**Hand-over note: arm for welding cells**

I visited a builder of arc-welding cells who sells to small steel fabricators. He wants a floor-mounted, six-axis industrial robot arm that carries a welding torch or a light gripper. He will call off about 800 a year under a framework order. It is a middle-priced product: he compares offers, but a stopped cell costs him more than a small saving.

**Work**
- Payload 6 kg. Reach 1,405 mm from the first axis to the wrist centre.
- Ranges, J1 to J6: ±165, -90 to 155, -200 to 70, ±170, ±120 and ±360 degrees.
- Speeds: 180, 180, 200, 450, 320 and 450 degrees a second.
- The torch loads J4, J5 and J6 with up to 12, 10 and 6 N m.
- Repeatability 0.1 mm at the tool.
- The wrist goes between frame members, so it may be at most 160 mm wide.

**Fitting in**
- His plinths have four M16 anchors on a 300 mm square. The foot may be 400 mm wide, and, without the leads plugged in, nothing at the foot may stand more than 300 mm behind J1.
- His floor crane limits the arm to 160 kg.
- Tool face to ISO 9409-1-31.5-4-M5.
- His cabinet supplies 200 V motor power, 24 V and the encoder lines. One power lead and one signal lead plug in at the back.

**Safety and service**
- J1, J2 and J3 need hard stops outside their ranges that can stop the loaded arm at full speed.
- Spatter and grinding dust are everywhere. Cables must survive them.
- A spare arm may stand a year without power and must still know its position.
- After a drive is changed, his own fitter must restore the zero positions on site, without measuring equipment.

We have machining, grinding, sheet-metal, welding, printing and moulding in house, and regular foundries, forges, gear cutters, platers and rubber suppliers.

**Design reasoning**

**What the load does to each axis**

6 kg weighs 59 N, so 10 N m at J5 puts the load's centre 10 / 59 = 0.17 m from the wrist centre. With estimated link masses and the arm stretched out level:

- J2: 17.5 × 0.30 + 12.7 × 0.65 + 6.3 × 1.04 + 2.5 × 1.26 + 6 × 1.385 = 31.5 kg m, or 309 N m.
- J3: 12.7 × 0.06 + 6.3 × 0.45 + 2.5 × 0.67 + 6 × 0.795 = 10 kg m, or 99 N m.

Reach sets the links. J2 lies 180 ahead of J1 and J3 590 beyond J2. The wrist centre is 625 forward of J3 and 115 above it, or 635 in a straight line. 180 + 590 + 635 = 1,405 mm.

**Four choices that shape the arm**

| Question | Options | Decision |
|---|---|---|
| Who carries the arm's weight? | Spring balancer, or the J2 drive alone | Drive alone: 309 N m is within its rated 412 |
| Where does the J1 motor go? | Beside a hollow reducer, or on the axis | On the axis. Beside a 22 mm cable bore, a 130 mm motor sits at least 76 mm off centre and needs another gear stage |
| Upper arm on one side or both? | Yoke, or single-sided | Single-sided. A yoke must span the 232 mm from J3's output face to the tail of its motor, and stay open while the forearm swings through 270° |
| Where do the J5 and J6 motors go? | End to end on J5; at the elbow with long shafts; in the fork with belts | In the fork. End to end they take 2 × 92 = 184 mm, over the 160 allowed. At the elbow they save J2 only 1.2 kg × 9.81 × 0.50 m = 6 N m |

The single-sided arm pays in twist: 27.5 kg beyond J3, about 0.165 m to the side, gives 45 N m. In the closed part of the hollow box, with its 8 mm walls, that is 45,000 / (2 × 97 × 69 × 8) = 0.4 MPa of shear. The windows and the open pockets at both hubs are weaker; their stress and give have to be worked out before release.

**Drives against need**

J1 to J3 use two-stage cycloidal reducers at 121 to 1, whose own main bearings carry the links. J4 to J6 use strain wave units at 80, 100 and 80 to 1. Every motor has a brake and an absolute encoder.

| Axis | Motor, N m | Needed, N m | Rated / peak, N m | Motor speed at full axis speed, rpm |
|---|---|---|---|---|
| J1 | 4.8 | no weight; acceleration only | 412 / 1,029 | 3,630 of 4,500 |
| J2 | 4.8 | 309 | 412 / 1,029 | 3,630 of 4,500 |
| J3 | 2.4 | 99 | 167 / 412 | 4,033 of 5,000 |
| J4 | 0.32 | 12 | 19 / 43 | 6,000 of 6,000 |
| J5 | 0.32 | 10 | 16 / 37 | 5,120 of 6,000 |
| J6 | 0.32 | 6 | 7.8 / 23 | 5,760 of 6,000 |

J6 is driven through mitre gears on the J5 axis, so tilting J5 also turns the J6 input. With both at full speed in the unfavourable direction that input needs 6,053 rpm, about 1% more than the motor can give with equal pulleys. The motor's pulley therefore has 25 teeth and the driven one 24, which brings the motor down to 6,053 × 24 / 25 = 5,811 rpm. J5 has the same pair, so that there is only one motor pulley to make.

**Bolting steel drives to aluminium links**

Six M12 on an 88 mm circle hold the J2 output. At 55 kN each and a friction of 0.15 they hold 6 × 55 × 0.15 × 44 = 2,180 N m, twice the peak. A bare screw head would press on 111 mm² of casting with 495 MPa, so a 5 mm steel ring lies under the heads. Each large reducer is centred by a pilot and clocked by a diamond pin, since two round fits would fight over their distance.

**Stops**

- J1: a lug under the turret meets a block on the base. They touch at the lug's inner edge, where 1,029 N m at 148.2 mm is 6.9 kN. The stem is 15 by 24 mm with a 20 mm lever: 6,900 × 20 / 1,440 = 96 MPa.
- J2: a lug on the arm meets the ends of a solid rim on a sector, with 1,029 / 0.112 = 9.2 kN. The rim stands 25 mm proud and is 28 mm wide and 128 mm long: 9,200 × 25 × 6 / (28 × 128²) = 3 MPa. A bare M14 screw as tall would get 9,200 × 25 / 151 = 1,520 MPa and bend.
- J3: a sector meets a block on the arm over 19 by 10 mm, with 412 / 0.0795 = 5.2 kN.

**Materials and processes at 800 a year**

The links are hollow, with rooms wider than their mouths, which sand cores allow and die-casting tools do not.

| Pieces | Material | Process and what it asks |
|---|---|---|
| Base | Grey iron | Sand cast, parted under the foot; weight here costs no drive torque |
| Turret | Ductile iron | Sand cast with cores, milled from four sides; takes the stop blows |
| Upper arm, elbow, forearm, fork, tilt body, wrist covers | Aluminium A356 | Sand cast with draft; 2 to 3 mm of stock on most machined faces |
| J1 lug; J1 block | 42CrMo4; C45 | Laser-cut plate; milled bar |
| J2 sector | S235 | Milled from 40 mm plate, in one with its rim |
| J3 sector | C45 | Laser-cut, holes milled |
| Shafts, trunnion | 42CrMo4 | Turned, seats ground |
| Pinions | 16MnCr5 | Turned, hobbed, case-hardened |
| Pulleys, bearing caps | 6061-T6 | Turned, anodised |
| Tool flange | Stainless 303 | Turned; needs no coat on its fits |
| Boxes and flat covers | DC01, 2 mm | Laser-cut, bent where needed |
| Drum liner | PP, 1.5 mm | Laser-cut, bent hot |
| Gaskets | Nitrile foam and NBR | Die cut |

Motors, reducers, bearings, mitre gears, belts, seals and connectors are bought.

**Getting cables past J1 to J4**

The 10 mm trunks may roll on 6 diameters, or 60 mm.

- J1: three trunks lie in two opposed loops between pedestal and drum. Unrolled, their bights have radii of 75 to 85 mm; with the drum's own curve the tightest bend is about 62 mm.
- J2 and J3: two trunks hang in a free loop at each joint, in a braided sleeve. I estimate radii of at least 67 and 72 mm, and a twist of 340 degrees a metre against 360 allowed.
- J4: the two 5.5 mm wrist leads form a coil of 3.5 turns and radius 38 round a hollow shaft. At one end of travel it closes to 38 × 3.5 / (3.5 + 170 / 360) = 33.5, against 33 allowed.

**Assembly and service**

The J1 loops are clipped while the turret hangs over the base, and stands must carry it before anyone reaches under; the J1 reducer is then bolted from inside the pedestal. Motors, J2 sector, upper arm, elbow, forearm and wrist follow. The wrist motors slide on slotted plates to tension their belts, and their plugs lie under a cover on top of the fork. Shims set the mitre gears.

Pin holes set the zeros of J1 to J4, and a two-pin gauge those of J5 and J6. Three lithium cells sit on a hatch outside the connector plate, so they can be changed with the power on.

**Check against the brief**

- Payload 6 kg: met on static torque. Cycle times are to be tested.
- Reach: met, 1,405 mm.
- Ranges: the J1 to J3 stops lie about 1.6 to 3° beyond them. J4 to J6 have no hard stops, so the cabinet must keep them within theirs, above all J4 with its coil. Full travel with the harness fitted is to be tested.
- Speeds: met by the table above, except at J4, which runs at its motor's top speed with no reserve. The maker's torque curve has to show what that motor still gives at 6,000 rpm; if it is too little, J4 needs a faster motor or a lower ratio. When J5 also runs flat out the wrong way, J6's motor turns at 5,811 of its 6,000 rpm.
- Wrist loads: met, 19, 16 and 7.8 N m rated against 12, 10 and 6.
- Repeatability: to be tested. No joint has an encoder on its output.
- Wrist width: met, 137 of 160 mm over the covers.
- Foot: met, 360 of 400 mm wide on the 300 mm square, and about 267 of 300 mm behind J1 over the screw heads.
- Mass: met as drawn, 144 of 160 kg; the parts still missing may add 16.
- Tool face: met, four M5 and a 5 mm pin hole on 31.5 mm, 40 mm outside and 20 mm bore.
- Cabinet connections: met, one power socket (24 A peak on 25 A contacts) and one signal socket at the back.
- Hard stops at full speed: not met. They are laid out for a stalled drive at peak torque and have no buffers, only threads for some at J1 and J3. J2's rim and the lug that meets it need a load test first. Stretched out at full speed, the arm carries 0.5 × 29 kg m² × 3.14² = 143 J about J2, and the motor's rotor an estimated 0.5 × 0.0008 kg m² × 380² = 58 J; on the rear stop the arm's weight uses up 309 / 0.112 = 2.8 of the 9.2 kN, so that takes 201 / 6.4 = 31 mm of give, which steel on steel lacks, and a drive that still pushes needs more force. All three joints need energy-absorbing buffers, and J1's lug must swing to make room for them, as it now meets its block 1.6°, or 4 mm, past the range; stroke, force and room outside the ranges have to be worked out. All need a crash test, and inspection after any real crash.
- Spatter and dust: not met as drawn, and to be tested once the gaps are closed. The large reducers and the wrist's belt rooms are sealed. The J5 unit is ordered with a seal at its output, as dust would otherwise reach its bearing. The turret's skirt runs 2 mm above the drum without a seal, the connector box and cable cover have no gaskets, the elbow is open behind the J4 motor and its connector, and the J2 and J3 loops hang in the open with only their sleeve. I accept the open loops for easy replacement, but they need a closed spatter-proof jacket, and the other gaps seals or covers. The jacket is stiffer, so bend and twist have to be tested with it. Still to be worked out are a seal at the skirt, whose cable way leaves it only about 5 mm of the drum's rim, gaskets for the edges of the box and the cable cover, and an elbow cover that lets the harness out.
- A year without power: met by calculation, 3 × 2.4 Ah / 0.3 mA = 24,000 h against 8,760, before self-discharge.
- Zeroing on site: only the holes are drawn. The loose pins and the gauge, to be packed with every arm, aren't in the model yet; their accuracy is to be tested.
- Cost: not costed; prices at 800 a year have to be set against the offers he compares.
- Downtime: not shown; the lives of reducers, belts and harness, and the times to change them, are still to be estimated.

Two more weak spots: the margins for the trunks' bend at J1, their twist at J2 and J3 and the J4 coil's bend are thin, so they have to be recalculated with the cables' tolerances and proved in a flex test before release; and the outer corners of the upper arm's walls are slightly thicker than the walls that feed them, so the first castings should be cut open.

The model below still lacks the buffers, swinging J1 lug, jackets, zeroing pins and gauge, and the seals and covers for the gaps that are still open. All of them must be in before its release. The stands are shop tools, needed before the first turret is hung.

design.py (build123d, millimetres) builds the pieces and their assembly, and ends with product, the parts list, where each made piece names the folder of its shop programs. Its other words: bodies: what moves as one, the first standing still; joins: how the copies of a body hold; joints: a tree, each at 0 in the pose drawn; couples: gears, screws, belts and cables; cables: drawn only; order: each copy with the way it comes from, and how far; show: about six seconds of the product at work; stands: false if it is held, hung or bolted down; mounted: what a wall, door or bench holds; yearly: how many are made in a year; spec: the ratings, loads, sizes and flows of such a product; drives: what moves each axis; tools: tool points with their payload. Part 1 of 5:

FILE: design.py
"""Six-axis industrial robot arm: 6 kg payload, 1405 mm reach."""
import functools
import itertools
import math
from dataclasses import dataclass

from build123d import *


CUT = Mode.SUBTRACT
WAYS = {"+X": (1, 0, 0), "-X": (-1, 0, 0), "+Y": (0, 1, 0), "-Y": (0, -1, 0), "+Z": (0, 0, 1), "-Z": (0, 0, -1)}


@dataclass(frozen=True)
class Cut:
    """A machined feature in a face that looks along `way` and lies at `level`; spots are in the two other coordinates."""
    name: str
    kind: str  # face, pad, rebate, slot, groove, back (faced from behind), seat, hole, ream or tap
    way: str
    level: float
    spots: list
    d: float  # of a pad: twice its corner radius; of a rebate: the width of the oval that it leaves
    depth: float  # of a face or pad: the stock above it
    cored: float = 0  # the bore that is there already
    size: tuple = ()  # of a pad; of a rebate or slot: its straight length
    sink: tuple = ()  # counterbore: diameter, depth
    place: Location = None  # of a slanted face, in which way, level and spots then count


@dataclass(frozen=True)
class Turned:
    """A round piece along Z from `start`: steps (diameter, end) outside and inside, and the chamfer of its edges."""
    start: float
    outside: list
    inside: list = ()
    edge: float = 0.4


@dataclass(frozen=True)
class Servo:
    """Mounting face on z = 0, frame above, shaft below, sockets toward -x."""
    side: float
    corner: float
    length: float
    pilot: tuple  # diameter, height
    circle: float
    screw: int
    flange: float  # under the heads of its screws
    shaft: tuple  # diameter, length
    key: tuple  # width, length; empty where the shaft has two flats
    sockets: tuple  # heights
    plug: tuple  # out from the frame, across, along


@dataclass(frozen=True)
class Cycloidal:
    """The case's mounting face on z = 0, the motor above, the output below."""
    flange: float
    wide: float
    pilot: float
    collar: float
    circle: float
    screw: int
    carrier: float
    output: float
    bolt_circle: float
    bolt: int
    bolt_step: float
    pin_circle: float
    pin: float
    throw: float
    module: float
    eccentric: float


def polar(r, angle, centre=(0, 0)):
    return centre[0] + r * math.cos(math.radians(angle)), centre[1] + r * math.sin(math.radians(angle))


def ring(circle, count, first=0, centre=(0, 0)):
    return [polar(circle / 2, first + 360 * k / count, centre) for k in range(count)]


def grid(us, vs):
    return [(u, v) for u in us for v in vs]


def both(v):
    return -v, v


def radial(angle, centre=(0, 0)):
    """A place on a crosswise axis, with z pointing out at an angle."""
    return Pos(centre[0], 0, centre[1]) * Rot(0, 90 - angle, 0)


def carrier_bolts(rv, centre=(0, 0)):
    return [polar(rv.bolt_circle / 2, side + k * rv.bolt_step, centre) for side in (90, 270) for k in (-1, 0, 1)]


def carrier_dowel(rv, centre=(0, 0), hand=1):
    """Between two bolts; the upper arm sees it with the other hand."""
    return [polar(rv.carrier / 2 - 8, hand * (90 + rv.bolt_step / 2), centre)]


def dowel_holes(way, level, spots, d, deep):
    return Cut("dowel holes", "ream", way, level, spots, d, deep + 0.5)


# ---------------------------------------------------------------- axes and pose
SHOULDER = (180, 415)  # J2 ahead of J1, and above the floor
UPPER_ARM, ELBOW_RISE, FOREARM, FLANGE = 590, 115, 625, 98
LEAN = -15
MIDDLE = [(0, 0)]

# ---------------------------------------------------------------- shop standards
PITCH = {3: 0.5, 4: 0.7, 5: 0.8, 6: 1, 8: 1.25, 10: 1.5, 12: 1.75, 14: 2}
CLEAR = {3: 3.4, 4: 4.5, 5: 5.5, 6: 6.6, 8: 9, 10: 11, 12: 13.5, 14: 14.5}
CAP_HEAD = {3: (5.5, 2.5), 4: (7, 3), 5: (8.5, 4), 6: (10, 5), 8: (13, 6), 10: (16, 8), 12: (18, 10), 14: (21, 12)}  # diameter, key
BUTTON_HEAD = {3: (5.7, 2, 1.65), 4: (7.6, 2.5, 2.2)}  # diameter, key, height
SINK = {3: (6, 3.2), 4: (8, 4.4), 5: (10, 5.4)}
STOCK, LIGHT_STOCK = 3, 2  # machining stock on large and on small castings
DRAFT, DEEP_DRAFT = 1.5, 1.1
FALL = math.tan(math.radians(DEEP_DRAFT))
LEAD_IN = 0.5
SLIP, CLOSE = 0.03, 0.01  # taken off a spigot, and off one that centres a wave generator
H7 = 0.02  # middle of this fit in a bore of 70 to 160
K5, G5, M6 = 0.005, -0.005, 0.01  # on a ground shaft, under a pressed and under a sliding ring; on a dowel
FLOAT, NIP = 0.3, 0.15  # end room of a floating bearing; the gap that lets a ring clamp a bearing
GLAND, SMALL_GLAND, SMALL_CORD = (2.7, 1.6), (2, 1.2), 1.5  # width and depth of the grooves for O-rings of 2 and of 1.5
SMALL_KEY, KEYSEAT, HUB_KEYWAY = (2, 6), 1.2, 5.1  # DIN 6885 on a shaft of 8: width and length; depth in the shaft; top of the keyway from the axis
EARTH_TAG, EARTH_WASHER = 1, {3: 0.4, 4: 0.5, 5: 0.6}  # thicknesses; serrated washers to DIN 6798
SHEET, BEND = 2, 2
GASKET, COVER_GAP = 1, 0.8  # free, and squeezed under a sheet cover
TRUNK_D, LEAD_D, LEAD_PITCH, EARTH_D = 10, 5.5, 8, 2.5  # the harness
CLIP_REACH, CLIP_BAND = 11, 1.1  # a cable's distance from the screw of its clip, and its height over the seat

# ---------------------------------------------------------------- bought drives
SERVO_1500 = Servo(130, 15, 140, (110, 5), 145, 8, 12, (22, 52), (6, 28), (24, 58), (22, 28, 28))
SERVO_750 = Servo(80, 4, 134, (70, 3), 90, 6, 12, (19, 35), (6, 20), (66, 120), (13, 24, 26))
SERVO_100 = Servo(40, 2, 92, (30, 2.5), 46, 4, 5, (8, 17), (), (50,), (11, 10, 16))
FLAT = 0.5  # depth of a shaft's flat
RV_40 = Cycloidal(190, 24, 160, 14, 175, 8, 134, -44, 88, 12, 30, 128, 6, 1.3, 1.25, 28)
RV_20 = Cycloidal(145, 20, 124, 12, 135, 6, 105, -38, 68, 10, 35, 100, 4, 0.9, 1, 22)
PINS, PINION_TEETH, CRANK_TEETH, SHIFT, BACKLASH = 40, 14, 42, 0.3, 0.08
RV_RATIO = 1 + PINS * CRANK_TEETH // PINION_TEETH
RELIEF = (3.5, 5)  # depth and width of the groove in a pinion's bore into which the slotting tool runs out
CASE_BOLTS, CASE_THREAD = 16, 15
GEAR_PLANE = (4, 11)  # crank gears above the output face
CARRIER_PILOT, CARRIER_RING = 4, 40  # depth of its pilot; the O-ring inside its bolts
CARRIER_DOWEL, STOP_DOWEL, SMALL_DOWEL = (6, 8), (8, 10), (4, 5)  # diameter, and length in each piece
STOP_SLIP = (STOP_DOWEL[0] + SLIP, STOP_DOWEL[1])  # the J1 stops slide onto dowels that are pressed into the castings
DIAMOND_LAND, DIAMOND_PLAY = 1.5, 0.05  # the relieved end of a diamond pin bears on two lands: their width, and their play in the hole


def ring_groove(way, face, bore):
    """For a thin O-ring under a flange whose pilot is too short to give up any length."""
    return Cut("O-ring groove", "groove", way, face, MIDDLE, bore + 2 * SMALL_GLAND[0], SMALL_GLAND[1], bore)


def case_pin_holes(rv, face, spots):
    """Beside the pilot of a case: the first pin of its stop sector clocks it, and the second stands clear."""
    return [dowel_holes("-Y", face, spots[:1], rv.screw, IN_SECTOR), Cut("room for the second dowel", "hole", "-Y", face, spots[1:], CLEAR[rv.screw], IN_SECTOR)]


def motor_seat(joint, way, face, spot, motor, wall):
    """The recess for the O-ring under a motor's flange, and its pilot through the wall."""
    d = motor.pilot[0]
    return [Cut(f"{joint} motor seal", "seat", way, face, [spot], d + 2 * GLAND[0], GLAND[1], d - 2 * STOCK),
            Cut(f"{joint} motor pilot", "seat", way, face - GLAND[1], [spot], d, wall, d - 2 * STOCK)]


# ---------------------------------------------------------------- base
ANCHOR, FOOT_HALF, FOOT_WAIST, FOOT_FLARE, FOOT_LOBE = 150, 180, 151, 88, 124
FOOT_UNDER, FOOT_TOP = 5, 22
DRUM_R, DRUM_BORE_R, DRUM_TOP = 137, 123, 230
PEDESTAL_R, PEDESTAL_BORE_R, WEB = 74, 62, 22
J1_FACE, J1_MOTOR = 286, 370
J1_OUTPUT = J1_FACE + RV_40.output
NECK_BACK, NECK_FLANGE, NECK_HALF, NECK_STEP, NECK_TOP = -178, -132, 93, 34, 168
NECK_WINDOW = (68, 41, 148)  # half width, sill, lintel
BOX_BACK, BOX_HALF, BOX_FLOOR, BOX_TOP, BOX_LIP = -260, 90, 26, 165, 19
BOX_SCREWS, PLATE_SCREWS = grid(both(77), (72, 102)), grid(both(79), (58, 116))
EARTH = (0, 34)
BLOCK_X, BLOCK_LONG, BLOCK_HALF, BLOCK_FOOT, BLOCK_TOP = -158, 30, 23, 38, 207
BLOCK_SCREWS, BLOCK_DOWELS = grid([BLOCK_X], both(11)), ring(16, 2, 0, (BLOCK_X, 0))
J1_ZERO = (-153, 0)  # a pin drops through the skirt into the stop block
DRAINS = ring(PEDESTAL_R + DRUM_BORE_R, 3)  # in the floor of the cable room
OUTLET_Z, TUBE, TUBE_BEND, FITTING = 31, (8, 6), 40, (14, 20, 14)  # J1's old grease leaves by a tube; a fitting's width, length and socket depth
OUTLET_UNDER, OUTLET_INSIDE = J1_OUTPUT - WEB - LIGHT_STOCK - 1, DRUM_BORE_R - 1  # shoulders of the two fittings, whose taper threads seal
# The J1 loops roll on a shelf and along a liner, clipped to the shelf and under the skirt
ROOM_FLOOR, POST, SHELF, SPACER = FOOT_TOP - 2, (8, 20, 8), (239, 156), 8  # a post's width, length and stud; the shelf's outside and bore
SHELF_UNDER = ROOM_FLOOR + POST[1]
LINER, LINER_FOOT, LINER_TOP, LINER_SEAM = 1.5, ROOM_FLOOR + 4, DRUM_TOP - 0.5, 2  # its open seam, in degrees, lies over the way to the box
LANE_R, LANE_CLIP, LANE_BIGHT = 113, 36, 124  # angles from the back
LANE_SCREWS = [polar(LANE_R - CLIP_REACH, 180 + s * LANE_CLIP) for s in (1, -1)]
SHELF_SCREWS = [*LANE_SCREWS, (87, 0)]
BASE_CUTS = [
    Cut("foot pads", "pad", "-Z", 0, grid(both(ANCHOR), both(ANCHOR)), 50, STOCK, size=(62, 62)),
    Cut("anchor holes", "hole", "-Z", 0, grid(both(ANCHOR), both(ANCHOR)), 18, FOOT_TOP),
    Cut("carrier bolt seats", "face", "-Z", J1_OUTPUT - WEB, carrier_bolts(RV_40), 21, LIGHT_STOCK),
    Cut("grease outlet", "tap", "-Z", OUTLET_UNDER + 1, MIDDLE, 10, 21),
    Cut("drain holes", "hole", "-Z", FOOT_UNDER, DRAINS, 8.5, FOOT_TOP - FOOT_UNDER),
    Cut("post threads", "tap", "-Z", FOOT_UNDER, SHELF_SCREWS, 5, FOOT_TOP - FOOT_UNDER),
    Cut("pedestal top", "face", "+Z", J1_OUTPUT + CARRIER_PILOT, MIDDLE, 156, STOCK, 110),
    Cut("drum rim", "face", "+Z", DRUM_TOP, MIDDLE, 274, STOCK, 238),
    Cut("carrier pilot", "seat", "+Z", J1_OUTPUT + CARRIER_PILOT, MIDDLE, RV_40.carrier + H7, CARRIER_PILOT, 24),
    Cut("carrier bolt holes", "hole", "+Z", J1_OUTPUT, carrier_bolts(RV_40), CLEAR[12], WEB),
    dowel_holes("+Z", J1_OUTPUT, carrier_dowel(RV_40), *CARRIER_DOWEL),
    Cut("grease outlet in the drum", "tap", "+Y", DRUM_R + 1, [(0, OUTLET_Z)], 10, 19),
    Cut("way of the grease tube", "hole", "+Y", PEDESTAL_R, [(0, OUTLET_Z)], 8.5, 14),
    Cut("stop block seat", "pad", "-X", -DRUM_R, [(0, NECK_TOP + 12)], 20, 39, size=(104, 22)),
    Cut("stop block threads", "tap", "+Z", NECK_TOP + 1, BLOCK_SCREWS, 8, 14),
    dowel_holes("+Z", NECK_TOP + 1, BLOCK_DOWELS, *STOP_DOWEL),
    Cut("conduit clamp threads", "tap", "+Z", NECK_STEP + 1.5, grid((-164, -121), both(119)), 8, 12),
    Cut("box face", "pad", "-X", NECK_BACK, [(0, 85)], 20, STOCK + 2, size=(196, 180)),
    Cut("box and earth threads", "tap", "-X", NECK_BACK, [*BOX_SCREWS, EARTH], 5, 12)]
BLOCK_CUTS = [
    Cut("screw holes", "hole", "+Z", BLOCK_TOP, BLOCK_SCREWS, CLEAR[8], BLOCK_TOP - NECK_TOP - 1, sink=(14, 8)),
    Cut("zero pin hole", "ream", "+Z", BLOCK_TOP, [J1_ZERO], 6, 10),
    dowel_holes("-Z", NECK_TOP + 1, BLOCK_DOWELS, *STOP_SLIP),
    *[Cut("buffer thread", "tap", way, y, [(BLOCK_X, BLOCK_TOP - 12)], 4, 4) for way, y in zip(("-Y", "+Y"), both(BLOCK_HALF))]]
SOCKETS, SOCKET_D, SOCKET_SIDE, SOCKET_PITCH, SOCKET_LONG = [(-40, 66), (-40, 124)], 38, 50, 40, 30  # y, z
SOCKET_SCREWS = [(y + u, z + v) for y, z in SOCKETS for u, v in grid(both(SOCKET_PITCH / 2), both(SOCKET_PITCH / 2))]
BOARD, BOARD_AT, BOARD_HOLES = (64, 40, 1.6), (28, 134), grid(both(28), both(16))
HOLDER, HOLDER_AT, HOLDER_HOLES, CELL = (50, 58, 14), (28, 70), grid(both(30), [0]), (14.5, 50.5)
HATCH = (84, 72)
STANDOFF, STANDOFF_D, CLINCH_D = 8, 4.2, 5.4
BOARD_STANDOFFS, HOLDER_STANDOFFS, HATCH_SCREWS = [[(y + u, z + v) for u, v in holes] for (y, z), holes in ((BOARD_AT, BOARD_HOLES), (HOLDER_AT, HOLDER_HOLES), (HOLDER_AT, grid(both(35), both(24))))]

# ---------------------------------------------------------------- turret
SKIRT_R, SKIRT_FLAT, SKIRT_UNDER, SKIRT_TOP, SKIRT_PAD = 159, 152, 232, 240, 245
SKIRT_PADS, SKIRT_RIDGE = both(60), 2.5  # draft leaves the skirt thicker along the parting
SKIRT_THREADS, SKIRT_SIDE_THREADS = grid(SKIRT_PADS, both(112) + both(137)), grid([0], both(130))
BARREL_R, BARREL_BORE_R, CHEEK, TURRET_WALL, DECK = 103, 96, 80, 8, 318
CHEEK_EDGE = [(-80, 342), (-40, 352), (0, 374), (40, 410), (75, 450), (106, 484)]
SHOULDER_R, J2_FACE, J2_MOTOR, SHOULDER_END, SHROUD_R = 101.5, -40, 20, 56, 95
GUSSET_SIDE = [(60, 236), (141, 236), (250, 345), (180, 415), (60, 415)]
GUSSET_FRONT = [(-69, 236), (84, 236), (54, 325, 80), (54, 420), (-38, 420), (-38, 318, 60)]
GUSSET_POCKET = [(-58, 242, 4), (0, SKIRT_TOP), (73, 242, 4), (49, 311, 4), (0, 312), (-31, 311, 4)]
EYE_BOSS = (34, 46, 528)  # long, wide, top
OVAL_PAD = (54, 378, 58, 16)  # x, z, high, wide
OVAL_PAD_FACE, CHEEK_CLIP_SCREW = CHEEK + 3, (OVAL_PAD[0], 356)  # the far pad carries a cable clip
CABLE_WAY, COLLAR_TOP = (-126, -103, 28), 244  # x from, x to, half width
LUG_X, LUG_THICK, LUG_HALF, LUG_STEM, LUG_BAR, LUG_TIP = 157, 15, 40, 12, 222, 197
LUG_SCREWS, LUG_DOWELS = grid([LUG_X], both(21)), grid([LUG_X], both(32.5))  # the dowels take the blow, clear of the stem's root
BRACKET_SCREWS = grid((-131, -113), both(47))
J1_INLET, J1_INLET_FACE, J2_INLET = [(-17, 304.5)], 100, [polar(73, 270, SHOULDER)]  # grease goes in by the motor and leaves beyond the carrier
COVER_BACK, COVER_FRONT, COVER_HALF, COVER_LOW, COVER_TOP = -146, -67, 72, 287, 450
COVER_LIP = (-83, 24, 14)  # turned up from the front edge of the top: x, wide, high; upright
BRACKET_HALF, BRACKET_FRONT, BRACKET_FOOT, BRACKET_TOP = 36, -105, 55, 430
COVER_SCREWS = grid(both(22), (300, 415))
KNOCK_OUT, SLIT, BRIDGE = ((-112, 402), 36), 1.5, 3  # in the near side, for a dress pack: centre of its round end, width
# An angle beside the J2 motor, and another beside the J3 motor, carries the clip of that joint's free loop
OUTRIGGER, OUTRIGGER_SCREWS, OUTRIGGER_CLIP = (22, 112, 30, 4), grid([-16], both(8)), (0, 104)  # foot, high, wide, thick
OUTRIGGER_CUTS = [Cut("screw holes", "hole", "-Z", 0, OUTRIGGER_SCREWS, CLEAR[5], OUTRIGGER[3]), Cut("clip threads", "tap", "+X", 0, [OUTRIGGER_CLIP], 5, OUTRIGGER[3] + 2)]
J2_OUTRIGGER, J3_OUTRIGGER = [motor.side / 2 + 1 + OUTRIGGER[0] for motor in (SERVO_1500, SERVO_750)]
J1_WALL, J2_WALL = 12, 14  # under the motors
COUPLER, COUPLER_Z, COUPLER_SCREWS = (22, 58, 40), 345, grid(both(20), [0])
J2_SECTOR_DOWELS, IN_SECTOR = [polar(RV_40.circle / 2, a) for a in (-135, -67.5)], 8  # pressed into the reducer case, and as deep in the casting as in the sector
TURRET_CUTS = [
    Cut("skirt underside", "face", "-Z", SKIRT_UNDER, MIDDLE, 344, STOCK + SKIRT_RIDGE, 186),
    Cut("J1 case face", "face", "-Z", J1_FACE, MIDDLE, 2 * BARREL_BORE_R - 1, STOCK, 150),
    Cut("J1 case pilot", "seat", "-Z", J1_FACE, MIDDLE, RV_40.pilot + H7, RV_40.collar + 1, 154),
    Cut("J1 case threads", "tap", "-Z", J1_FACE, ring(RV_40.circle, CASE_BOLTS), 8, 18),
    Cut("transport threads", "tap", "-Z", SKIRT_UNDER, SKIRT_THREADS, 8, 16),
    Cut("accessory threads", "tap", "-Z", SKIRT_UNDER, SKIRT_SIDE_THREADS, 5, 12),
    Cut("bracket threads", "tap", "-Z", SKIRT_UNDER, BRACKET_SCREWS, 5, 16),
    Cut("clip threads", "tap", "-Z", SKIRT_UNDER, LANE_SCREWS, 5, 7.5),
    Cut("stop lug threads", "tap", "-Z", SKIRT_UNDER, LUG_SCREWS, 8, 12),
    dowel_holes("-Z", SKIRT_UNDER, LUG_DOWELS, *STOP_DOWEL),
    Cut("zero pin hole", "ream", "-Z", SKIRT_UNDER, [J1_ZERO], 6, 10),
    Cut("J1 motor face", "pad", "+Z", J1_MOTOR, MIDDLE, 20, STOCK, size=(136, 136)),
    *motor_seat("J1", "+Z", J1_MOTOR, (0, 0), SERVO_1500, J1_WALL),
    Cut("J1 motor threads", "tap", "+Z", J1_MOTOR, ring(SERVO_1500.circle, 4, 45), 8, 15),
    Cut("cable collar", "pad", "+Z", COLLAR_TOP, [(-128, 0)], 20, STOCK, size=(48, 136)),
    Cut("lifting eye seat", "face", "+Z", EYE_BOSS[2], [(SHOULDER[0], 0)], 60, LIGHT_STOCK),
    Cut("lifting eye thread", "tap", "+Z", EYE_BOSS[2], [(SHOULDER[0], 0)], 12, 24),  # for an eye bolt to DIN 580, whose shank is 20.5 long
    Cut("J2 case face", "face", "-Y", J2_FACE, [SHOULDER], 2 * SHOULDER_R + 1, 28, 150),
    Cut("J2 case pilot", "seat", "-Y", J2_FACE, [SHOULDER], RV_40.pilot + H7, RV_40.collar + 1, 154),
    *case_pin_holes(RV_40, J2_FACE, [(SHOULDER[0] + x, SHOULDER[1] + z) for x, z in J2_SECTOR_DOWELS]),
    Cut("J2 motor face", "face", "+Y", J2_MOTOR, [SHOULDER], 168, STOCK, 100),
    *motor_seat("J2", "+Y", J2_MOTOR, SHOULDER, SERVO_1500, J2_WALL),
    Cut("J2 case bolt holes", "hole", "+Y", J2_MOTOR - 3, ring(RV_40.circle, CASE_BOLTS, 180 / CASE_BOLTS, SHOULDER), CLEAR[8], 57, sink=(14, 29)),
    Cut("J2 motor threads", "tap", "+Y", J2_MOTOR, ring(SERVO_1500.circle, 4, 45, SHOULDER), 8, 15),
    Cut("outrigger threads", "tap", "+Y", J2_MOTOR, [(SHOULDER[0] + J2_OUTRIGGER + u, SHOULDER[1] + v) for u, v in OUTRIGGER_SCREWS], 5, 10),
    Cut("cheek clip thread", "tap", "+Y", OVAL_PAD_FACE, [CHEEK_CLIP_SCREW], 5, 13),
    Cut("J1 grease inlet seat", "face", "+Y", J1_INLET_FACE, J1_INLET, 14, STOCK),
    Cut("J1 grease way", "hole", "+Y", J1_INLET_FACE, J1_INLET, 6.75, 30),
    Cut("J1 grease inlet", "tap", "+Y", J1_INLET_FACE, J1_INLET, 8, 12),
    Cut("J2 grease way", "hole", "+Y", J2_MOTOR, J2_INLET, 6.75, 41),
    Cut("J2 grease inlet", "tap", "+Y", J2_MOTOR, J2_INLET, 8, 12)]
LUG_CUTS = [Cut("screw holes", "hole", "+Z", SKIRT_UNDER, LUG_SCREWS, CLEAR[8], SKIRT_UNDER - LUG_BAR), dowel_holes("+Z", SKIRT_UNDER, LUG_DOWELS, *STOP_SLIP)]
J2_SECTOR = (81, 125, -141, -60, 14)  # radii, angles, thickness
J2_SECTOR_FACE = J2_FACE - RV_40.wide - J2_SECTOR[4]
J2_SECTOR_SCREWS = [polar(RV_40.circle / 2, a) for a in (-78.75, -101.25, -123.75)]
J2_RIM, J2_ZERO = (97, 125, -139, -73, 25), polar(105, -112)  # radii, angles and height of the rim whose ends stop the arm's lug
J2_SECTOR_CUTS = [
    Cut("screw holes", "hole", "-Y", J2_SECTOR_FACE, J2_SECTOR_SCREWS, 8.5, J2_SECTOR[4], sink=(16, 8.5)),
    Cut("zero pin hole", "ream", "-Y", J2_SECTOR_FACE - J2_RIM[4], [J2_ZERO], 8, 15),
    dowel_holes("+Y", J2_SECTOR_FACE + J2_SECTOR[4], J2_SECTOR_DOWELS, 8, IN_SECTOR)]

# ---------------------------------------------------------------- upper arm: origin on J2, z toward J3
J3_AT = (0, UPPER_ARM)
LOWER_HUB_R, UPPER_HUB_R, ARM_INNER, ARM_WALL, ARM_EDGE = 83, 70, -126, 8, 7
ARM_BACK = [(-86, 110), (-89, 230), (-87.5, 350), (-78, 470), (-69, 552)]
ARM_FRONT = [(50, 100), (32, 165), (21, 240), (18, 330), (22, 420), (35, 490), (52, 538)]
ARM_CROWN = [(-160, -90), (-198, 130), (-203, 320), (-186, 490), (-137, 668)]  # y, z
HUB_LEAVES = (32, -27, 183, 181)  # angles at which the front and back edges leave the hubs
LOWER_POCKET = (71, (-20, 98), 53, -133)  # radius at the hub, centre and radius of the far end, floor
UPPER_POCKET = (58, (-21, 494), 43, -122)
UPPER_DECK, UPPER_SWELL = -133, -113
ARM_PADS = [((-31, 211), 0, 40, 32, -212), ((-31, 411), 0, 40, 32, -212)]  # centre, slant, hole pitch, width, face
POCKET_PADS = [((-18, 94), 12, 35, 30, -139), ((-18, 497), -12, 35, 26, -139)]
J3_FACE, J3_MOTOR = -56, 4
J2_OUTPUT, J3_OUTPUT = J2_FACE + RV_40.output, J3_FACE + RV_20.output
LOWER_CAP_D, UPPER_CAP_D, CAP_DEEP, CAP_GLAND, VENT_Y = 125, 93, 6, (2, 1.3), -120  # gland and vent
BOLT_RING, J2_RING, J3_RING = 5, (112, 60), (85, 44)  # steel under the heads of the carrier bolts: thickness; outside and bore
J2_BOLT_SEAT, J3_BOLT_SEAT = J2_OUTPUT - WEB, J3_OUTPUT - WEB + BOLT_RING
J2_LUG = (76, 117, 84, 129)  # radii and angles
J3_LUG, J3_LUG_FACE = (64, 104, -107, -78), -78  # it grows out of the hub, and meets the sector over 19 x 10
J2_LUG_CORNER, J2_LUG_ROOT, J3_LUG_CORNER, J3_LUG_ROOT = 4, 12, 6, 4  # radii of the stop lugs' outer corners and roots
J3_BUFFER = (83, -85)  # radius and y of the bare threads, which face the sector
J3_ZERO, ZERO_LUG_BLEND = polar(83, 23), 10
POCKET_MOUTHS = [((-55, 15, -186, -142), 130, 170), ((-52, 8, -178, -140), 430, 470)]  # x and y from and to; z from, z to
CORE_TIP = 4  # radius of the hollow where it runs out between a pocket and a flank
ARM_WINDOWS, WINDOW_D = [(-41, 199), (-22, 410)], 40  # left by the prints of the core, and shut by blind grommets
EARTH_BOSS, EARTH_BOSS_TOP = (3, 296), -120  # on the inner face
CLIP_LUG, CLIP_LUG_SCREW = (16, 16, 23), (15, 0)  # two lugs on the inner face let the cable clips point away from the arm: thick, wide, high
CLIP_LUGS = [Pos(x, ARM_INNER, z) * Rot(0, slant, 0) for x, z, slant in ((-23, 234, 10), (-40, 309, -10))]
CLIP_SEATS = [lug * Rot(0, 0, DRAFT) for lug in CLIP_LUGS]


def pad_holes(pads):
    return [polar(side, slant, centre) for centre, slant, pitch, _, _ in pads for side in both(pitch / 2)]


ARM_CUTS = [
    Cut("lower hub face", "face", "+Y", J2_OUTPUT + CARRIER_PILOT, MIDDLE, 172, STOCK, 110),
    Cut("J2 carrier pilot", "seat", "+Y", J2_OUTPUT + CARRIER_PILOT, MIDDLE, RV_40.carrier + H7, CARRIER_PILOT, 24),
    Cut("inside of the J3 lug", "face", "+Y", J3_OUTPUT + CARRIER_PILOT + STOCK, [J3_AT], 2 * UPPER_HUB_R, 9, 120),
    Cut("upper hub face", "face", "+Y", J3_OUTPUT + CARRIER_PILOT, [J3_AT], 2 * UPPER_HUB_R, STOCK, 84),
    Cut("J3 carrier pilot", "seat", "+Y", J3_OUTPUT + CARRIER_PILOT, [J3_AT], RV_20.carrier + H7, CARRIER_PILOT, 24),
    Cut("J2 bolt holes", "hole", "+Y", J2_OUTPUT, carrier_bolts(RV_40), CLEAR[12], WEB + LIGHT_STOCK),
    Cut("J3 bolt holes", "hole", "+Y", J3_OUTPUT, carrier_bolts(RV_20, J3_AT), CLEAR[10], WEB + LIGHT_STOCK),
    dowel_holes("+Y", J2_OUTPUT, carrier_dowel(RV_40, hand=-1), *CARRIER_DOWEL),
    dowel_holes("+Y", J3_OUTPUT, carrier_dowel(RV_20, J3_AT, -1), *CARRIER_DOWEL),
    Cut("earth thread", "tap", "+Y", EARTH_BOSS_TOP, [EARTH_BOSS], 5, 10),
    *[Cut("clip thread", "tap", "+X", 0, [CLIP_LUG_SCREW], 5, 10, place=seat) for seat in CLIP_SEATS],
    Cut("zero pin holes", "ream", "+Y", ARM_INNER, [J2_ZERO, (J3_ZERO[0], UPPER_ARM + J3_ZERO[1])], 8, 12),
    Cut("J2 bolt seat", "face", "-Y", J2_BOLT_SEAT, MIDDLE, J2_RING[0] + 1, LIGHT_STOCK),
    Cut("J3 bolt seat", "face", "-Y", J3_BOLT_SEAT, [J3_AT], J3_RING[0] + 1, LIGHT_STOCK),
    *[Cut("grease outlet", "tap", "-Y", seat, [hub], 8, output - seat - 3) for hub, seat, output in (((0, 0), J2_BOLT_SEAT, J2_OUTPUT), (J3_AT, J3_BOLT_SEAT, J3_OUTPUT))],
    *[Cut("vent", "hole", "+Z", r, [(0, VENT_Y)], 3, 29, place=radial(190, hub)) for hub, r in (((0, 0), LOWER_HUB_R), (J3_AT, UPPER_HUB_R))],
    Cut("lower cap seat", "seat", "-Y", LOWER_POCKET[3], MIDDLE, LOWER_CAP_D, CAP_DEEP, 114),
    Cut("upper cap seat", "seat", "-Y", UPPER_DECK, [J3_AT], UPPER_CAP_D, CAP_DEEP, 86),
    Cut("accessory threads", "tap", "-Y", ARM_PADS[0][4], pad_holes(ARM_PADS), 8, 30),
    Cut("clamp threads", "tap", "-Y", POCKET_PADS[0][4], pad_holes(POCKET_PADS), 6, 7),
    *[Cut("buffer thread", "tap", "+Z", 0, [(s * J3_BUFFER[0], J3_BUFFER[1])], 4, 8, place=radial(angle + s * 90, J3_AT)) for s, angle in zip((-1, 1), J3_LUG[2:])]]
# An O-ring in its rim holds each hub cap, the room behind it is vented, and a suction cup draws it out
LOWER_CAP, UPPER_CAP = [Turned(0, [(d - 0.8, (CAP_DEEP - CAP_GLAND[0]) / 2), (d - 2 * CAP_GLAND[1], (CAP_DEEP + CAP_GLAND[0]) / 2), (d - 0.2, CAP_DEEP)], [(d - 10, 3), (0, CAP_DEEP)], 0.3) for d in (LOWER_CAP_D, UPPER_CAP_D)]

# ---------------------------------------------------------------- elbow: origin on J3, x along the forearm
J4_AT = (0, ELBOW_RISE)
ELBOW_R, HOOD_BORE_R, HOOD_RIDGE = 79, 54, 177.5
HOOD_TOP = [(68, 180), (177, 180)]  # where the slanted back and front faces run out
ELBOW_SECTION = [(-53, -82), (20, -82), (62, 35, 150), (62, HOOD_RIDGE - 62 * FALL, 52), (0, HOOD_RIDGE), (-69, HOOD_RIDGE - 69 * FALL, 56), (-69, 96, 30), (-60, 78, 30), (-60, -8, 3), (-53, -16, 3)]  # y, z
NOSE_R, NOSE_END, THROAT_R, THROAT_END, THROAT_HALF = 53, 219, 56, 190, 52
THROAT_UNDER = [(82, -10), (136, 37), (THROAT_END, 53)]
THROAT_SLANT, THROAT_FACE, THROAT_RECESS = 20, -8, (92, 184)  # the panel between the webs: its slope and its distance from J3; the ends of its recess
THROAT = Rot(0, -THROAT_SLANT, 0)
THROAT_COVER, THROAT_AT, HAND_HOLE = (84, 84), (147, 0), (58, 58)  # the tails of the J4 coil are laid through this hole
THROAT_SCREWS = [(THROAT_AT[0] + u, v) for u, v in grid(both(36), both(36))]
ZERO_BLOCK, J4_ZERO = (201, 28, 14, 46.5), (0, -63)  # under the nose: x, hole pitch, width, underside; the pin hole from the J4 axis
TOP_PADS, TOP_PAD = (80, 149), (19, 56, 186)  # long, wide, top
SIDE_PADS, SIDE_PAD, PAD_PITCH = [(115, 165, -70, 16), (160, 70, -63, 21)], 50, 30  # x, z, face, height
J4_MOTOR, J4_CASE, BULKHEAD, J4_OUTPUT, J4_BEARING, J4_SEAL = 52, 64, 72, 101, 194, 210
J4_UNIT = (79, 63, 38)  # flange, pilot and output diameters
J4_CIRCLE, J4_OUTPUT_CIRCLE, ROOT_CIRCLE = 71, 27, 47
J3_INLET, J3_WALL, J3_MOTOR_RING = [(50, 0)], 10, 74
LEAD_SLOT, LEAD_DROP = (16, 16), 51  # way of the wrist leads under the J4 unit, which passes a motor plug beside a lead
J3_BOLTS, J3_GRIP = ring(RV_20.circle, CASE_BOLTS), 30
J3_SECTOR_DOWELS = ring(RV_20.circle, CASE_BOLTS, 180 / CASE_BOLTS)[:2]
ELBOW_CUTS = [
    Cut("J3 case face", "face", "-Y", J3_FACE, MIDDLE, 150, 5, 114),
    Cut("J3 case pilot", "seat", "-Y", J3_FACE, MIDDLE, RV_20.pilot + H7, RV_20.collar + 1, 118),
    Cut("J3 case bolt holes", "hole", "-Y", J3_FACE, J3_BOLTS, CLEAR[6], J3_GRIP),
    *case_pin_holes(RV_20, J3_FACE, J3_SECTOR_DOWELS),
    *[Cut("accessory threads", "tap", "-Y", y, [(x + u, z) for u in both(PAD_PITCH / 2)], 6, 9) for x, z, y, _ in SIDE_PADS],
    Cut("J3 motor face", "face", "+Y", J3_MOTOR, MIDDLE, 118, STOCK, 60),
    ring_groove("+Y", J3_MOTOR, J3_MOTOR_RING),
    Cut("J3 motor pilot", "seat", "+Y", J3_MOTOR, MIDDLE, SERVO_750.pilot[0], J3_WALL + 1, SERVO_750.pilot[0] - 2 * STOCK),
    Cut("J3 case bolt seats", "face", "+Y", J3_FACE + J3_GRIP, J3_BOLTS, 11, 27),
    Cut("J3 motor threads", "tap", "+Y", J3_MOTOR, ring(SERVO_750.circle, 4, 45), 6, 15),
    Cut("J3 grease way", "hole", "+Y", J3_MOTOR, J3_INLET, 6.75, 44),
    Cut("J3 grease inlet", "tap", "+Y", J3_MOTOR, J3_INLET, 8, 12),
    Cut("outrigger threads", "tap", "+Y", J3_MOTOR, [(-J3_OUTRIGGER - u, v) for u, v in OUTRIGGER_SCREWS], 5, 10),
    Cut("nose face", "face", "+X", NOSE_END, [J4_AT], 112, STOCK, 74),
    Cut("bearing and seal bore", "seat", "+X", NOSE_END, [J4_AT], 85 + H7, NOSE_END - J4_BEARING + 1, 78),  # the outer ring floats; the reducer alone locates the shaft
    Cut("zero pin hole", "ream", "+X", ZERO_BLOCK[0] + ZERO_BLOCK[2] / 2, [(0, ELBOW_RISE + J4_ZERO[1])], 6, 10),
    Cut("gauge threads", "tap", "-Z", ZERO_BLOCK[3], grid(ZERO_BLOCK[:1], both(ZERO_BLOCK[1] / 2)), 5, 10),
    Cut("throat cover seat", "pad", "-Z", THROAT_FACE, [THROAT_AT], 12, LIGHT_STOCK + 0.5, size=[side + 1 for side in THROAT_COVER], place=THROAT),
    Cut("throat cover threads", "tap", "-Z", THROAT_FACE, THROAT_SCREWS, 4, 9, place=THROAT),
    Cut("bulkhead face", "face", "-X", BULKHEAD, [J4_AT], J4_UNIT[0] + 1, STOCK, 54),
    Cut("J4 unit pilot", "seat", "-X", BULKHEAD, [J4_AT], J4_UNIT[1], 15, 57),
    Cut("J4 unit threads", "tap", "-X", BULKHEAD, ring(J4_CIRCLE, 6, 0, J4_AT), 4, 16)]
J3_SECTOR = (62.5, 89, -5, 50, 12)
J3_SECTOR_FACE = J3_FACE - RV_20.wide - J3_SECTOR[4]
J3_SECTOR_SCREWS = J3_BOLTS[:3]
J3_SECTOR_CUTS = [
    Cut("screw holes", "hole", "-Y", J3_SECTOR_FACE, J3_SECTOR_SCREWS, 6.2, J3_SECTOR[4], sink=(13, 7)),
    Cut("zero pin hole", "ream", "-Y", J3_SECTOR_FACE, [J3_ZERO], 8, J3_SECTOR[4] + 1),
    dowel_holes("+Y", J3_SECTOR_FACE + J3_SECTOR[4], J3_SECTOR_DOWELS, 6, IN_SECTOR)]
J4_PLATE_D, J4_MOTOR_RING, UNIT_RING, OUTPUT_RING = 85, 34, 47, 16  # with the bores of the O-rings on the J4 and J5 units
J4_RELIEF = (45, 1.5)  # clears the wave generator and the rim of the flexspline: diameter, depth
J4_PLATE = Turned(J4_MOTOR, [(J4_PLATE_D, J4_CASE + 2)], [(SERVO_100.pilot[0], J4_CASE - J4_RELIEF[1]), (J4_RELIEF[0], J4_CASE), (J4_UNIT[0], J4_CASE + 2)])
SMALL_COUPLER, SMALL_COUPLER_Y, SMALL_COUPLER_SCREWS = (20, 18, 36), 31, grid([0], both(13))
J4_SET_SCREW = 59
J4_PLATE_CUTS = [
    Cut("unit screw holes", "hole", "-Z", J4_MOTOR, ring(J4_CIRCLE, 6), CLEAR[4], 14, sink=SINK[4]),
    Cut("coupler threads", "tap", "-Z", J4_MOTOR, [(SMALL_COUPLER_Y + u, v) for u, v in SMALL_COUPLER_SCREWS], 3, 7),
    Cut("motor threads", "tap", "-Z", J4_MOTOR, ring(SERVO_100.circle, 2, 45), 4, 7),
    ring_groove("-Z", J4_MOTOR, J4_MOTOR_RING),
    Cut("flat over the way of the wrist leads", "pad", "-Y", -37, [(0, J4_MOTOR)], 12, J4_PLATE_D / 2 - 37, size=(60, 16)),
    Cut("way to the set screws and for grease", "hole", "+Y", J4_PLATE_D / 2, [(0, J4_SET_SCREW)], 4.2, 29),
    Cut("plug thread", "tap", "+Y", J4_PLATE_D / 2, [(0, J4_SET_SCREW)], 5, 7)]
ROOT, ROOT_FACE, ROOT_WEB, ROOT_HOLE, SPIGOT_D = NOSE_END + 1, NOSE_END + 6, 10, 34, 70
J4_SHAFT = Turned(J4_OUTPUT - 2, [(46, J4_BEARING - 2), (60 + K5, J4_BEARING + 13), (SPIGOT_D - SLIP, ROOT_FACE)], [(J4_UNIT[2], J4_OUTPUT), (0, J4_OUTPUT + 8), (37, ROOT_FACE)], 0.5)
J4_WINDOW, J4_WINDOW_SIZE, ROOT_DOWEL = (-4, 179), (8, 14), [(0, 26)]
COIL_R, COIL_TURNS, COIL_PITCH, COIL_TAILS = 38, 4, 2 * LEAD_PITCH, (120, 60)  # the wrist leads round the shaft, and the degrees of it that their tails take
J4_SHAFT_CUTS = [
    Cut("output screw holes", "hole", "-Z", J4_OUTPUT, ring(J4_OUTPUT_CIRCLE, 6), CLEAR[5], 8),
    Cut("forearm threads", "tap", "+Z", ROOT_FACE, ring(ROOT_CIRCLE, 6), 5, 12),
    dowel_holes("+Z", ROOT_FACE, ROOT_DOWEL, *SMALL_DOWEL),
    Cut("cable window", "slot", "-Y", -23, [J4_WINDOW], J4_WINDOW_SIZE[1], 11, size=J4_WINDOW_SIZE[:1])]

# ---------------------------------------------------------------- forearm: x from above J3
CONE_R, NECK_R, NECK_AT, COLLAR_R, COLLAR_AT, WRIST_SEAM, FOREARM_WALL = 51, 35, 342, 44, 407, 435, 6
COLLAR_CIRCLE, SCREW_POCKET = 78, (25, 16, 33)  # long, wide, floor radius

COLLAR_DOWEL, WASHER_SEAT, WASHER = [(0, COLLAR_CIRCLE / 2)], 58, 1
FOREARM_CUTS = [
    Cut("root face", "face", "-X", ROOT, MIDDLE, 150, STOCK, 30),
    Cut("shaft pilot", "seat", "-X", ROOT, MIDDLE, SPIGOT_D + H7, ROOT_FACE - ROOT, 34),
    Cut("collar face", "face", "+X", WRIST_SEAM, MIDDLE, 96, STOCK, 56),
    Cut("wrist pilot", "seat", "+X", WRIST_SEAM, MIDDLE, SPIGOT_D + H7, 4, 62),
    Cut("root screw seat", "face", "+X", ROOT_FACE + ROOT_WEB, MIDDLE, WASHER_SEAT, STOCK, ROOT_HOLE - 1),
    Cut("root screw holes", "hole", "-X", ROOT_FACE, ring(ROOT_CIRCLE, 6), CLEAR[5], ROOT_WEB),
    dowel_holes("-X", ROOT_FACE, ROOT_DOWEL, *SMALL_DOWEL),
    Cut("zero pin hole", "ream", "-X", ROOT, [J4_ZERO], 6, 10),
    Cut("wrist screw holes", "hole", "+X", WRIST_SEAM, ring(COLLAR_CIRCLE, 6), CLEAR[4], WRIST_SEAM - COLLAR_AT),
    Cut("wrist screw seats", "back", "+X", COLLAR_AT, ring(2 * COLLAR_R + 6, 6), 25, 2.5),  # the cutter nicks the sides of each pocket
    dowel_holes("+X", WRIST_SEAM, COLLAR_DOWEL, *SMALL_DOWEL)]

# ---------------------------------------------------------------- wrist: origin at its centre
FORK_SEAM = WRIST_SEAM - FOREARM
FORK_R, FORK_BACK, FORK_HALF, FORK_RIM, GAP_HALF, GAP_BACK = 45, -140, 53, 4.5, 37, -75
BELT_FLOOR, BELT_AT, CAP_OUT, PULLEY_AT = 45, 58, 53, 52  # from the middle plane
GASKET_GAP, GASKET_R, REBATE_R = 0.7, 39, 37.5  # the foam is squeezed in a rebate, and the ears of a cover seat on metal
LID_R, LID_FACE_R, LID_HIGH, LID_WALL = 44, 38, 15.5, 4.5
PULLEY_ROOM = (36, 12.5)  # milled over each pulley, 3 clear of it: diameter, height over the seating face
BELT_PITCH, BELT_WIDE, PULLEY_TEETH, MOTOR_TEETH, J5_BELT, J6_BELT = 3, 6, 24, 25, 92, 121  # HTD 3M; the motor's extra tooth keeps J6 within its speed while J5 tilts
PULLEY_OD, MOTOR_OD, GROOVE, GROOVE_DEEP = 22.16, 23.11, 2.1, 1.28  # HTD 3M, 24 and 25 teeth
J5_MOTOR_X, J6_MOTOR_X = [((PULLEY_TEETH + MOTOR_TEETH) / 2 - teeth) * BELT_PITCH / 2 for teeth in (J5_BELT, J6_BELT)]
MOTOR_PLATE, PLATE_SLOTS, PLATE_TRAVEL = (42, 70, 5), grid(both(11), both(28)), 3
EAR_Z, EAR_R, EAR_SEAT = 33, 6, 42
BOSS_FLAT, BOSS_FLAT_D = J6_MOTOR_X - (SERVO_100.side + PLATE_TRAVEL + 1) / 2, 20  # lets the J6 motor slide back to tension its belt: where the near cheek's rear boss ends, width of the cut
# The near cover shows no screw: its three go in from the far side, through plugged holes in the far cover and cheek
NEAR_EARS, FAR_EARS, ACCESS_D, ACCESS_SINK, LID_SINK = [(-172, 0), *grid([-55], both(EAR_Z))], grid((-112, -35), both(EAR_Z)), 10, (14, 2.5), (8, 6)
NEAR_BOSSES, FAR_BOSSES = [(spot, EAR_R) for spot in NEAR_EARS], [(spot, EAR_R + 2) for spot in NEAR_EARS] + [(spot, EAR_R) for spot in FAR_EARS]
CHEEK_BORE, CAP_D, CAP_CIRCLE = 62, 80, 70
J5_CASE, J5_OUTPUT, J5_OUTPUT_D, J5_CIRCLE, J5_OUTPUT_CIRCLE, J5_SET_SCREW = -47, -20, 38, 55, 26, 36
J5_OUTPUT_SCREWS, J5_OUTPUT_DOWELS = [spot for angle in (50, 90, 130) for spot in ring(J5_OUTPUT_CIRCLE, 2, angle)], ring(J5_OUTPUT_CIRCLE, 2)  # the heads stand clear of the mitre gear
J5_RING, J5_RING_THICK, J5_DOWEL_DEEP = (33.5, 11), 2, 6  # steel under those heads, which also shuts the dowels in: outside and bore
J5_RING_CUTS = [Cut("screw holes", "hole", "+Z", J5_RING_THICK, J5_OUTPUT_SCREWS, CLEAR[4], J5_RING_THICK)]
TILT_R, TILT_HALF, TILT_FRONT, TILT_FLAT = 41, 35, 69, 23
GEAR_ROOM_D, GEAR_ROOM_FLOOR, TRUNNION_CIRCLE = 34, J5_OUTPUT + 4 + FLOAT, 41
MITRE_TEETH, MITRE_MODULE, MITRE_WIDE, MITRE_MOUNT, MITRE_SCREW = 20, 1, 4.5, 21, 16
# A shim pack behind each mitre gear sets its mounting distance: 0.6 to 1.4 in steps of 0.05, chosen from the measured depths of cartridge, trunnion and tilt body
SHIM = (8.1, 10, 1)  # bore, outside, usual thickness
MITRE_SEAT = MITRE_MOUNT + SHIM[2]
BEARING_SPACER = 8  # between the inner rings on the J6 shaft, so that its shim pack has a solid seat
WAVE_WASHER = (12.8, 15.6, 0.2, 0.9)  # takes up the cross shaft's end play with 20 N: bore, outside, sheet, fitted height (1.9 free)
SPLINE_D, SPLINE_WIDE, SPLINE_CIRCLE, SPLINE_PITCH_D, CUP_LONG, CUP_BOSS, CUP_CIRCLE = 50, 6, 44, 35.56, 18.5, 3, 17  # size 14 cup set
J6_SPLINE, J6_BEARING, J6_SPIGOT, NOSE_D, NOSE_SEAM, NOSE_STEP, NOSE_CIRCLE = 52.5, 74, 54, 69, 79, 86, 61
J6_INPUT = J6_SPLINE - SPLINE_WIDE
SEAT_686, SEAT_688, SEAT_6805, TIGHT_688 = 13.01, 16.01, 37.01, 15.99  # one ring of each bearing is pressed and the other slides: H7 and N7 bores
J5_PILOT, INPUT_SEAL, SEAL_LAND = 44, 43.5, 10  # the J5 cap's spigot; where its seal begins; the bore of the seals on both belt-driven shafts
TOP_COVER, TOP_COVER_AT, TOP_SEAT, TOP_HOLE = (70, 64), ((J5_MOTOR_X + J6_MOTOR_X) / 2, 0), 45.5, (58, 52)  # both motor plugs lie wholly under the hole
TOP_SCREWS = [(TOP_COVER_AT[0] + u, v) for u, v in grid(both(29.5), both(26.5))]
ZERO_PAD, J6_PORT = FORK_R + 3, 57
TILT_PORTS = [(J6_PORT, 0), *MIDDLE]  # grease goes in at the first and at the J5 cap, and leaves over the mitre gears
# A gauge with two pins zeroes J5 from the fork's pad to the tilt body, and J6 from the tilt body to the flange's pin hole
FORK_ZERO, TILT_ZEROS = [(0, -44)], [(0, -28), (62, -16)]


def grooved(d, ring_at, end):
    """The steps of a spigot that carries a thin O-ring."""
    wide, deep = SMALL_GLAND
    return [(d - SLIP, ring_at - wide / 2), (d - 2 * deep, ring_at + wide / 2), (d - SLIP, end)]


def plate_screws(x):
    return [(x + u, v) for u, v in PLATE_SLOTS]


FORK_CUTS = [
    *[cut for way, s, x, cap in (("-Y", -1, J5_MOTOR_X, -J5_CASE), ("+Y", 1, J6_MOTOR_X, BELT_FLOOR)) for cut in (
        Cut("gasket face", "pad", way, s * FORK_HALF, [(FORK_BACK / 2, 0)], 50, LIGHT_STOCK, size=(240, 96)),
        Cut("cap face", "face", way, s * cap, MIDDLE, CAP_D + 1, FORK_HALF - cap, 52),
        Cut("motor plate face", "pad", way, s * BELT_FLOOR, [(x, 0)], 20, 8, size=(45, 71)),
        Cut("cheek bore", "seat", way, s * cap, MIDDLE, CHEEK_BORE, cap - GAP_HALF + 1, 57),
        Cut("cap threads", "tap", way, s * cap, ring(CAP_CIRCLE, 6), 4, cap - GAP_HALF + 2),
        Cut("motor plate threads", "tap", way, s * BELT_FLOOR, plate_screws(x), 4, 10))],
    Cut("flat on the rear boss", "slot", "-Y", -FORK_HALF, [(BOSS_FLAT + BOSS_FLAT_D / 2, 0)], BOSS_FLAT_D, FORK_HALF - BELT_FLOOR, size=(2 * EAR_R,)),
    Cut("near cover holes", "hole", "-Y", -FORK_HALF, NEAR_EARS, CLEAR[4], FORK_HALF - GAP_HALF),
    Cut("access holes and screw seats", "face", "+Y", -EAR_SEAT, NEAR_EARS, ACCESS_D, FORK_HALF + EAR_SEAT),
    Cut("far cover threads", "tap", "+Y", FORK_HALF, FAR_EARS, 4, 9),
    Cut("neck face and spigot", "face", "-X", FORK_SEAM, MIDDLE, 112, STOCK, SPIGOT_D - SLIP),
    Cut("neck threads", "tap", "-X", FORK_SEAM, ring(COLLAR_CIRCLE, 6), 4, 9),
    dowel_holes("-X", FORK_SEAM, COLLAR_DOWEL, *SMALL_DOWEL),
    Cut("top cover seat", "pad", "+Z", TOP_SEAT, [TOP_COVER_AT], 20, LIGHT_STOCK, size=[side + 4 for side in TOP_COVER]),
    Cut("top cover threads", "tap", "+Z", TOP_SEAT, TOP_SCREWS, 3, 6.5),
    Cut("zero pin hole", "ream", "+Z", ZERO_PAD, FORK_ZERO, 4, 5)]
MOTOR_PLATE_CUTS = [Cut("motor threads", "tap", "+Z", MOTOR_PLATE[2], ring(SERVO_100.circle, 2, 45), 4, MOTOR_PLATE[2] + 2)]
LID_CUTS = [
    Cut("seating face", "pad", "-Z", 0, [(FORK_BACK / 2, 0)], 50, LIGHT_STOCK, size=(240, 96)),
    Cut("gasket rebate", "rebate", "-Z", 0, [(FORK_BACK / 2, 0)], 2 * REBATE_R, GASKET_GAP, size=(-FORK_BACK,))]
NEAR_ROOMS, FAR_ROOMS = [Cut("room for the pulleys", "face", "-Z", PULLEY_ROOM[1], grid((x, 0), [0]), PULLEY_ROOM[0], STOCK) for x in (J5_MOTOR_X, J6_MOTOR_X)]
NEAR_LID_CUTS = [*LID_CUTS, NEAR_ROOMS, Cut("room for the cap's screws", "face", "-Z", 3.5, MIDDLE, CAP_D + 1.5, 3.5, 60), Cut("threads", "tap", "-Z", 0, NEAR_EARS, 4, 10.5)]
FAR_LID_CUTS = [*LID_CUTS, FAR_ROOMS, Cut("screw holes", "hole", "+Z", LID_HIGH, FAR_EARS, CLEAR[4], LID_HIGH, sink=LID_SINK),
                Cut("access holes", "hole", "+Z", LID_HIGH, NEAR_EARS, ACCESS_D, LID_HIGH, sink=ACCESS_SINK)]
TILT_CUTS = [
    Cut("trunnion face", "face", "+Y", TILT_HALF, MIDDLE, 118, STOCK, 26),
    Cut("gear room", "seat", "+Y", TILT_HALF, MIDDLE, GEAR_ROOM_D, TILT_HALF - GEAR_ROOM_FLOOR),
    Cut("trunnion threads", "tap", "+Y", TILT_HALF, ring(TRUNNION_CIRCLE, 4, 45), 3, 7),
    Cut("J5 unit room", "seat", "-Y", -TILT_HALF, MIDDLE, CHEEK_BORE + 2, 13),
    Cut("J5 output pilot", "seat", "-Y", J5_OUTPUT - 2, MIDDLE, J5_OUTPUT_D, 2),
    Cut("pilot bearing seat", "seat", "-Y", J5_OUTPUT, MIDDLE, SEAT_686, 5),
    Cut("output screw holes", "hole", "-Y", J5_OUTPUT, J5_OUTPUT_SCREWS, CLEAR[4], 4.5),
    dowel_holes("-Y", J5_OUTPUT, J5_OUTPUT_DOWELS, SMALL_DOWEL[0], 4.5),
    Cut("front face", "face", "+X", TILT_FRONT, MIDDLE, 98, STOCK, 46),
    Cut("J6 bore", "seat", "+X", TILT_FRONT, MIDDLE, J6_SPIGOT, 34),
    Cut("input passage", "seat", "+X", TILT_FRONT - 34, MIDDLE, 24, 25),
    Cut("nose threads", "tap", "+X", TILT_FRONT, ring(NOSE_CIRCLE, 6, 30), 3, 8),
    Cut("zero pin holes", "ream", "+Z", TILT_R, TILT_ZEROS, 4, 5),
    Cut("way to the J6 reducer", "hole", "+Z", TILT_R, TILT_PORTS[:1], 4.2, TILT_R - J6_SPIGOT / 2 + 1),
    Cut("way from the gear room", "hole", "+Z", TILT_R, TILT_PORTS[1:], 4.2, TILT_R - GEAR_ROOM_D / 2 + 1),
    Cut("grease ports", "tap", "+Z", TILT_R, TILT_PORTS, 5, 7.5)]
# The round pieces of the wrist have z along their axis, counted from the wrist centre
J5_CAP = Turned(INPUT_SEAL, [(22, BELT_FLOOR), (J5_PILOT - CLOSE, -J5_CASE), (CAP_D, CAP_OUT)], [(17, -J5_CASE), (TIGHT_688, PULLEY_AT), (13.5, CAP_OUT)], 0.3)
J6_CAP = Turned(BELT_FLOOR - 2, [(CHEEK_BORE - SLIP, BELT_FLOOR), (CAP_D, CAP_OUT)], [(SEAT_6805, PULLEY_AT), (33, CAP_OUT)], 0.3)
J6_CAP_CUTS = [Cut("screw holes", "hole", "+Z", CAP_OUT, ring(CAP_CIRCLE, 6), CLEAR[4], 8, sink=SINK[4])]
J5_CAP_SINK, J5_INLET = (8, 3), [(0, -17.5)]
J5_CAP_CUTS = [
    Cut("screw holes", "hole", "+Z", CAP_OUT, ring(CAP_CIRCLE, 6), CLEAR[4], 6, sink=J5_CAP_SINK),
    Cut("unit screw holes", "hole", "+Z", CAP_OUT, ring(J5_CIRCLE, 6, 30), CLEAR[3], 6, sink=SINK[3]),
    Cut("grease inlet", "tap", "+Z", CAP_OUT, J5_INLET, 5, 6.5)]
TRUNNION_FACE, TRUNNION_RING, J6_RING = 42.5, 31, 65
CROSS_SEAL, WAVE_SEAT = INPUT_SEAL - 1, PULLEY_AT - 5 - WAVE_WASHER[3]
TRUNNION = Turned(MITRE_SEAT, [*grooved(GEAR_ROOM_D, TRUNNION_RING, TILT_HALF), (50, TRUNNION_FACE), (28, BELT_FLOOR - FLOAT), (25 + K5, PULLEY_AT)],
                  [(SEAT_688, MITRE_SEAT + 5), (12.5, CROSS_SEAL), (14, WAVE_SEAT), (SEAT_688, PULLEY_AT)], 0.3)
TRUNNION_CUTS = [Cut("screw holes", "hole", "+Z", TRUNNION_FACE, ring(TRUNNION_CIRCLE, 4, 45), CLEAR[3], 8, sink=SINK[3])]
SHAFT_END, PULLEY_FLOOR, PULLEY_END, PULLEY_KEY, PULLEY_SCREWS = 59, 59.3, 62.5, 56.1, 52.2
J5_SHAFT = Turned(16, [(6 + K5, 21), (8, INPUT_SEAL - 0.5), (SEAL_LAND, PULLEY_AT - 5), (8 + G5, SHAFT_END)], edge=0.3)
CROSS_SHAFT = Turned(9, [(8 + K5, MITRE_SEAT + 5), (SEAL_LAND, PULLEY_AT - 5), (8 + K5, SHAFT_END)], edge=0.3)
J6_SHAFT = Turned(9, [(8 + G5, 40), (10.5, J6_INPUT - 4), (6, J6_SPLINE)], edge=0.3)
SQUARE = ("+X", "+Y")  # a hub without a key has two set screws, each on a flat


def shaft_flats(d, z, long):
    return [Cut("flat", "pad", way, d / 2 - FLAT, [(0, z)], 3, 1, size=(12, long)) for way in SQUARE]


def keyseat(z, run_out=0):
    wide, long = SMALL_KEY
    return Cut("keyseat", "slot", "+X", 4, [(0, z + run_out / 2)], wide, KEYSEAT, size=(long - wide + run_out,))


PULLEY_SEAT_CUTS = [keyseat(PULLEY_KEY, 2), Cut("end thread", "tap", "+Z", SHAFT_END, MIDDLE, 4, 8)]
J5_SHAFT_CUTS = [*shaft_flats(8, J5_SET_SCREW, 5), *PULLEY_SEAT_CUTS]
CROSS_SHAFT_CUTS = [keyseat(MITRE_SCREW), *PULLEY_SEAT_CUTS]
J6_SHAFT_CUTS = [keyseat(MITRE_SCREW), *shaft_flats(6, J6_INPUT - 1.5, 4.5)]
BELT_TRACK = (54.7, 61.5)  # between the flange of one pulley and that of the other
DRIVEN_PULLEY = Turned(PULLEY_AT, [(10, PULLEY_AT + 0.5), (12.8, 53.5), (26, BELT_TRACK[0]), (PULLEY_OD, PULLEY_END)], [(8.01, PULLEY_FLOOR), (13, PULLEY_END)], 0.2)
MOTOR_PULLEY = Turned(48, [(17, BELT_TRACK[0]), (MOTOR_OD, BELT_TRACK[1]), (26, PULLEY_END)], [(8, PULLEY_END)], 0.2)
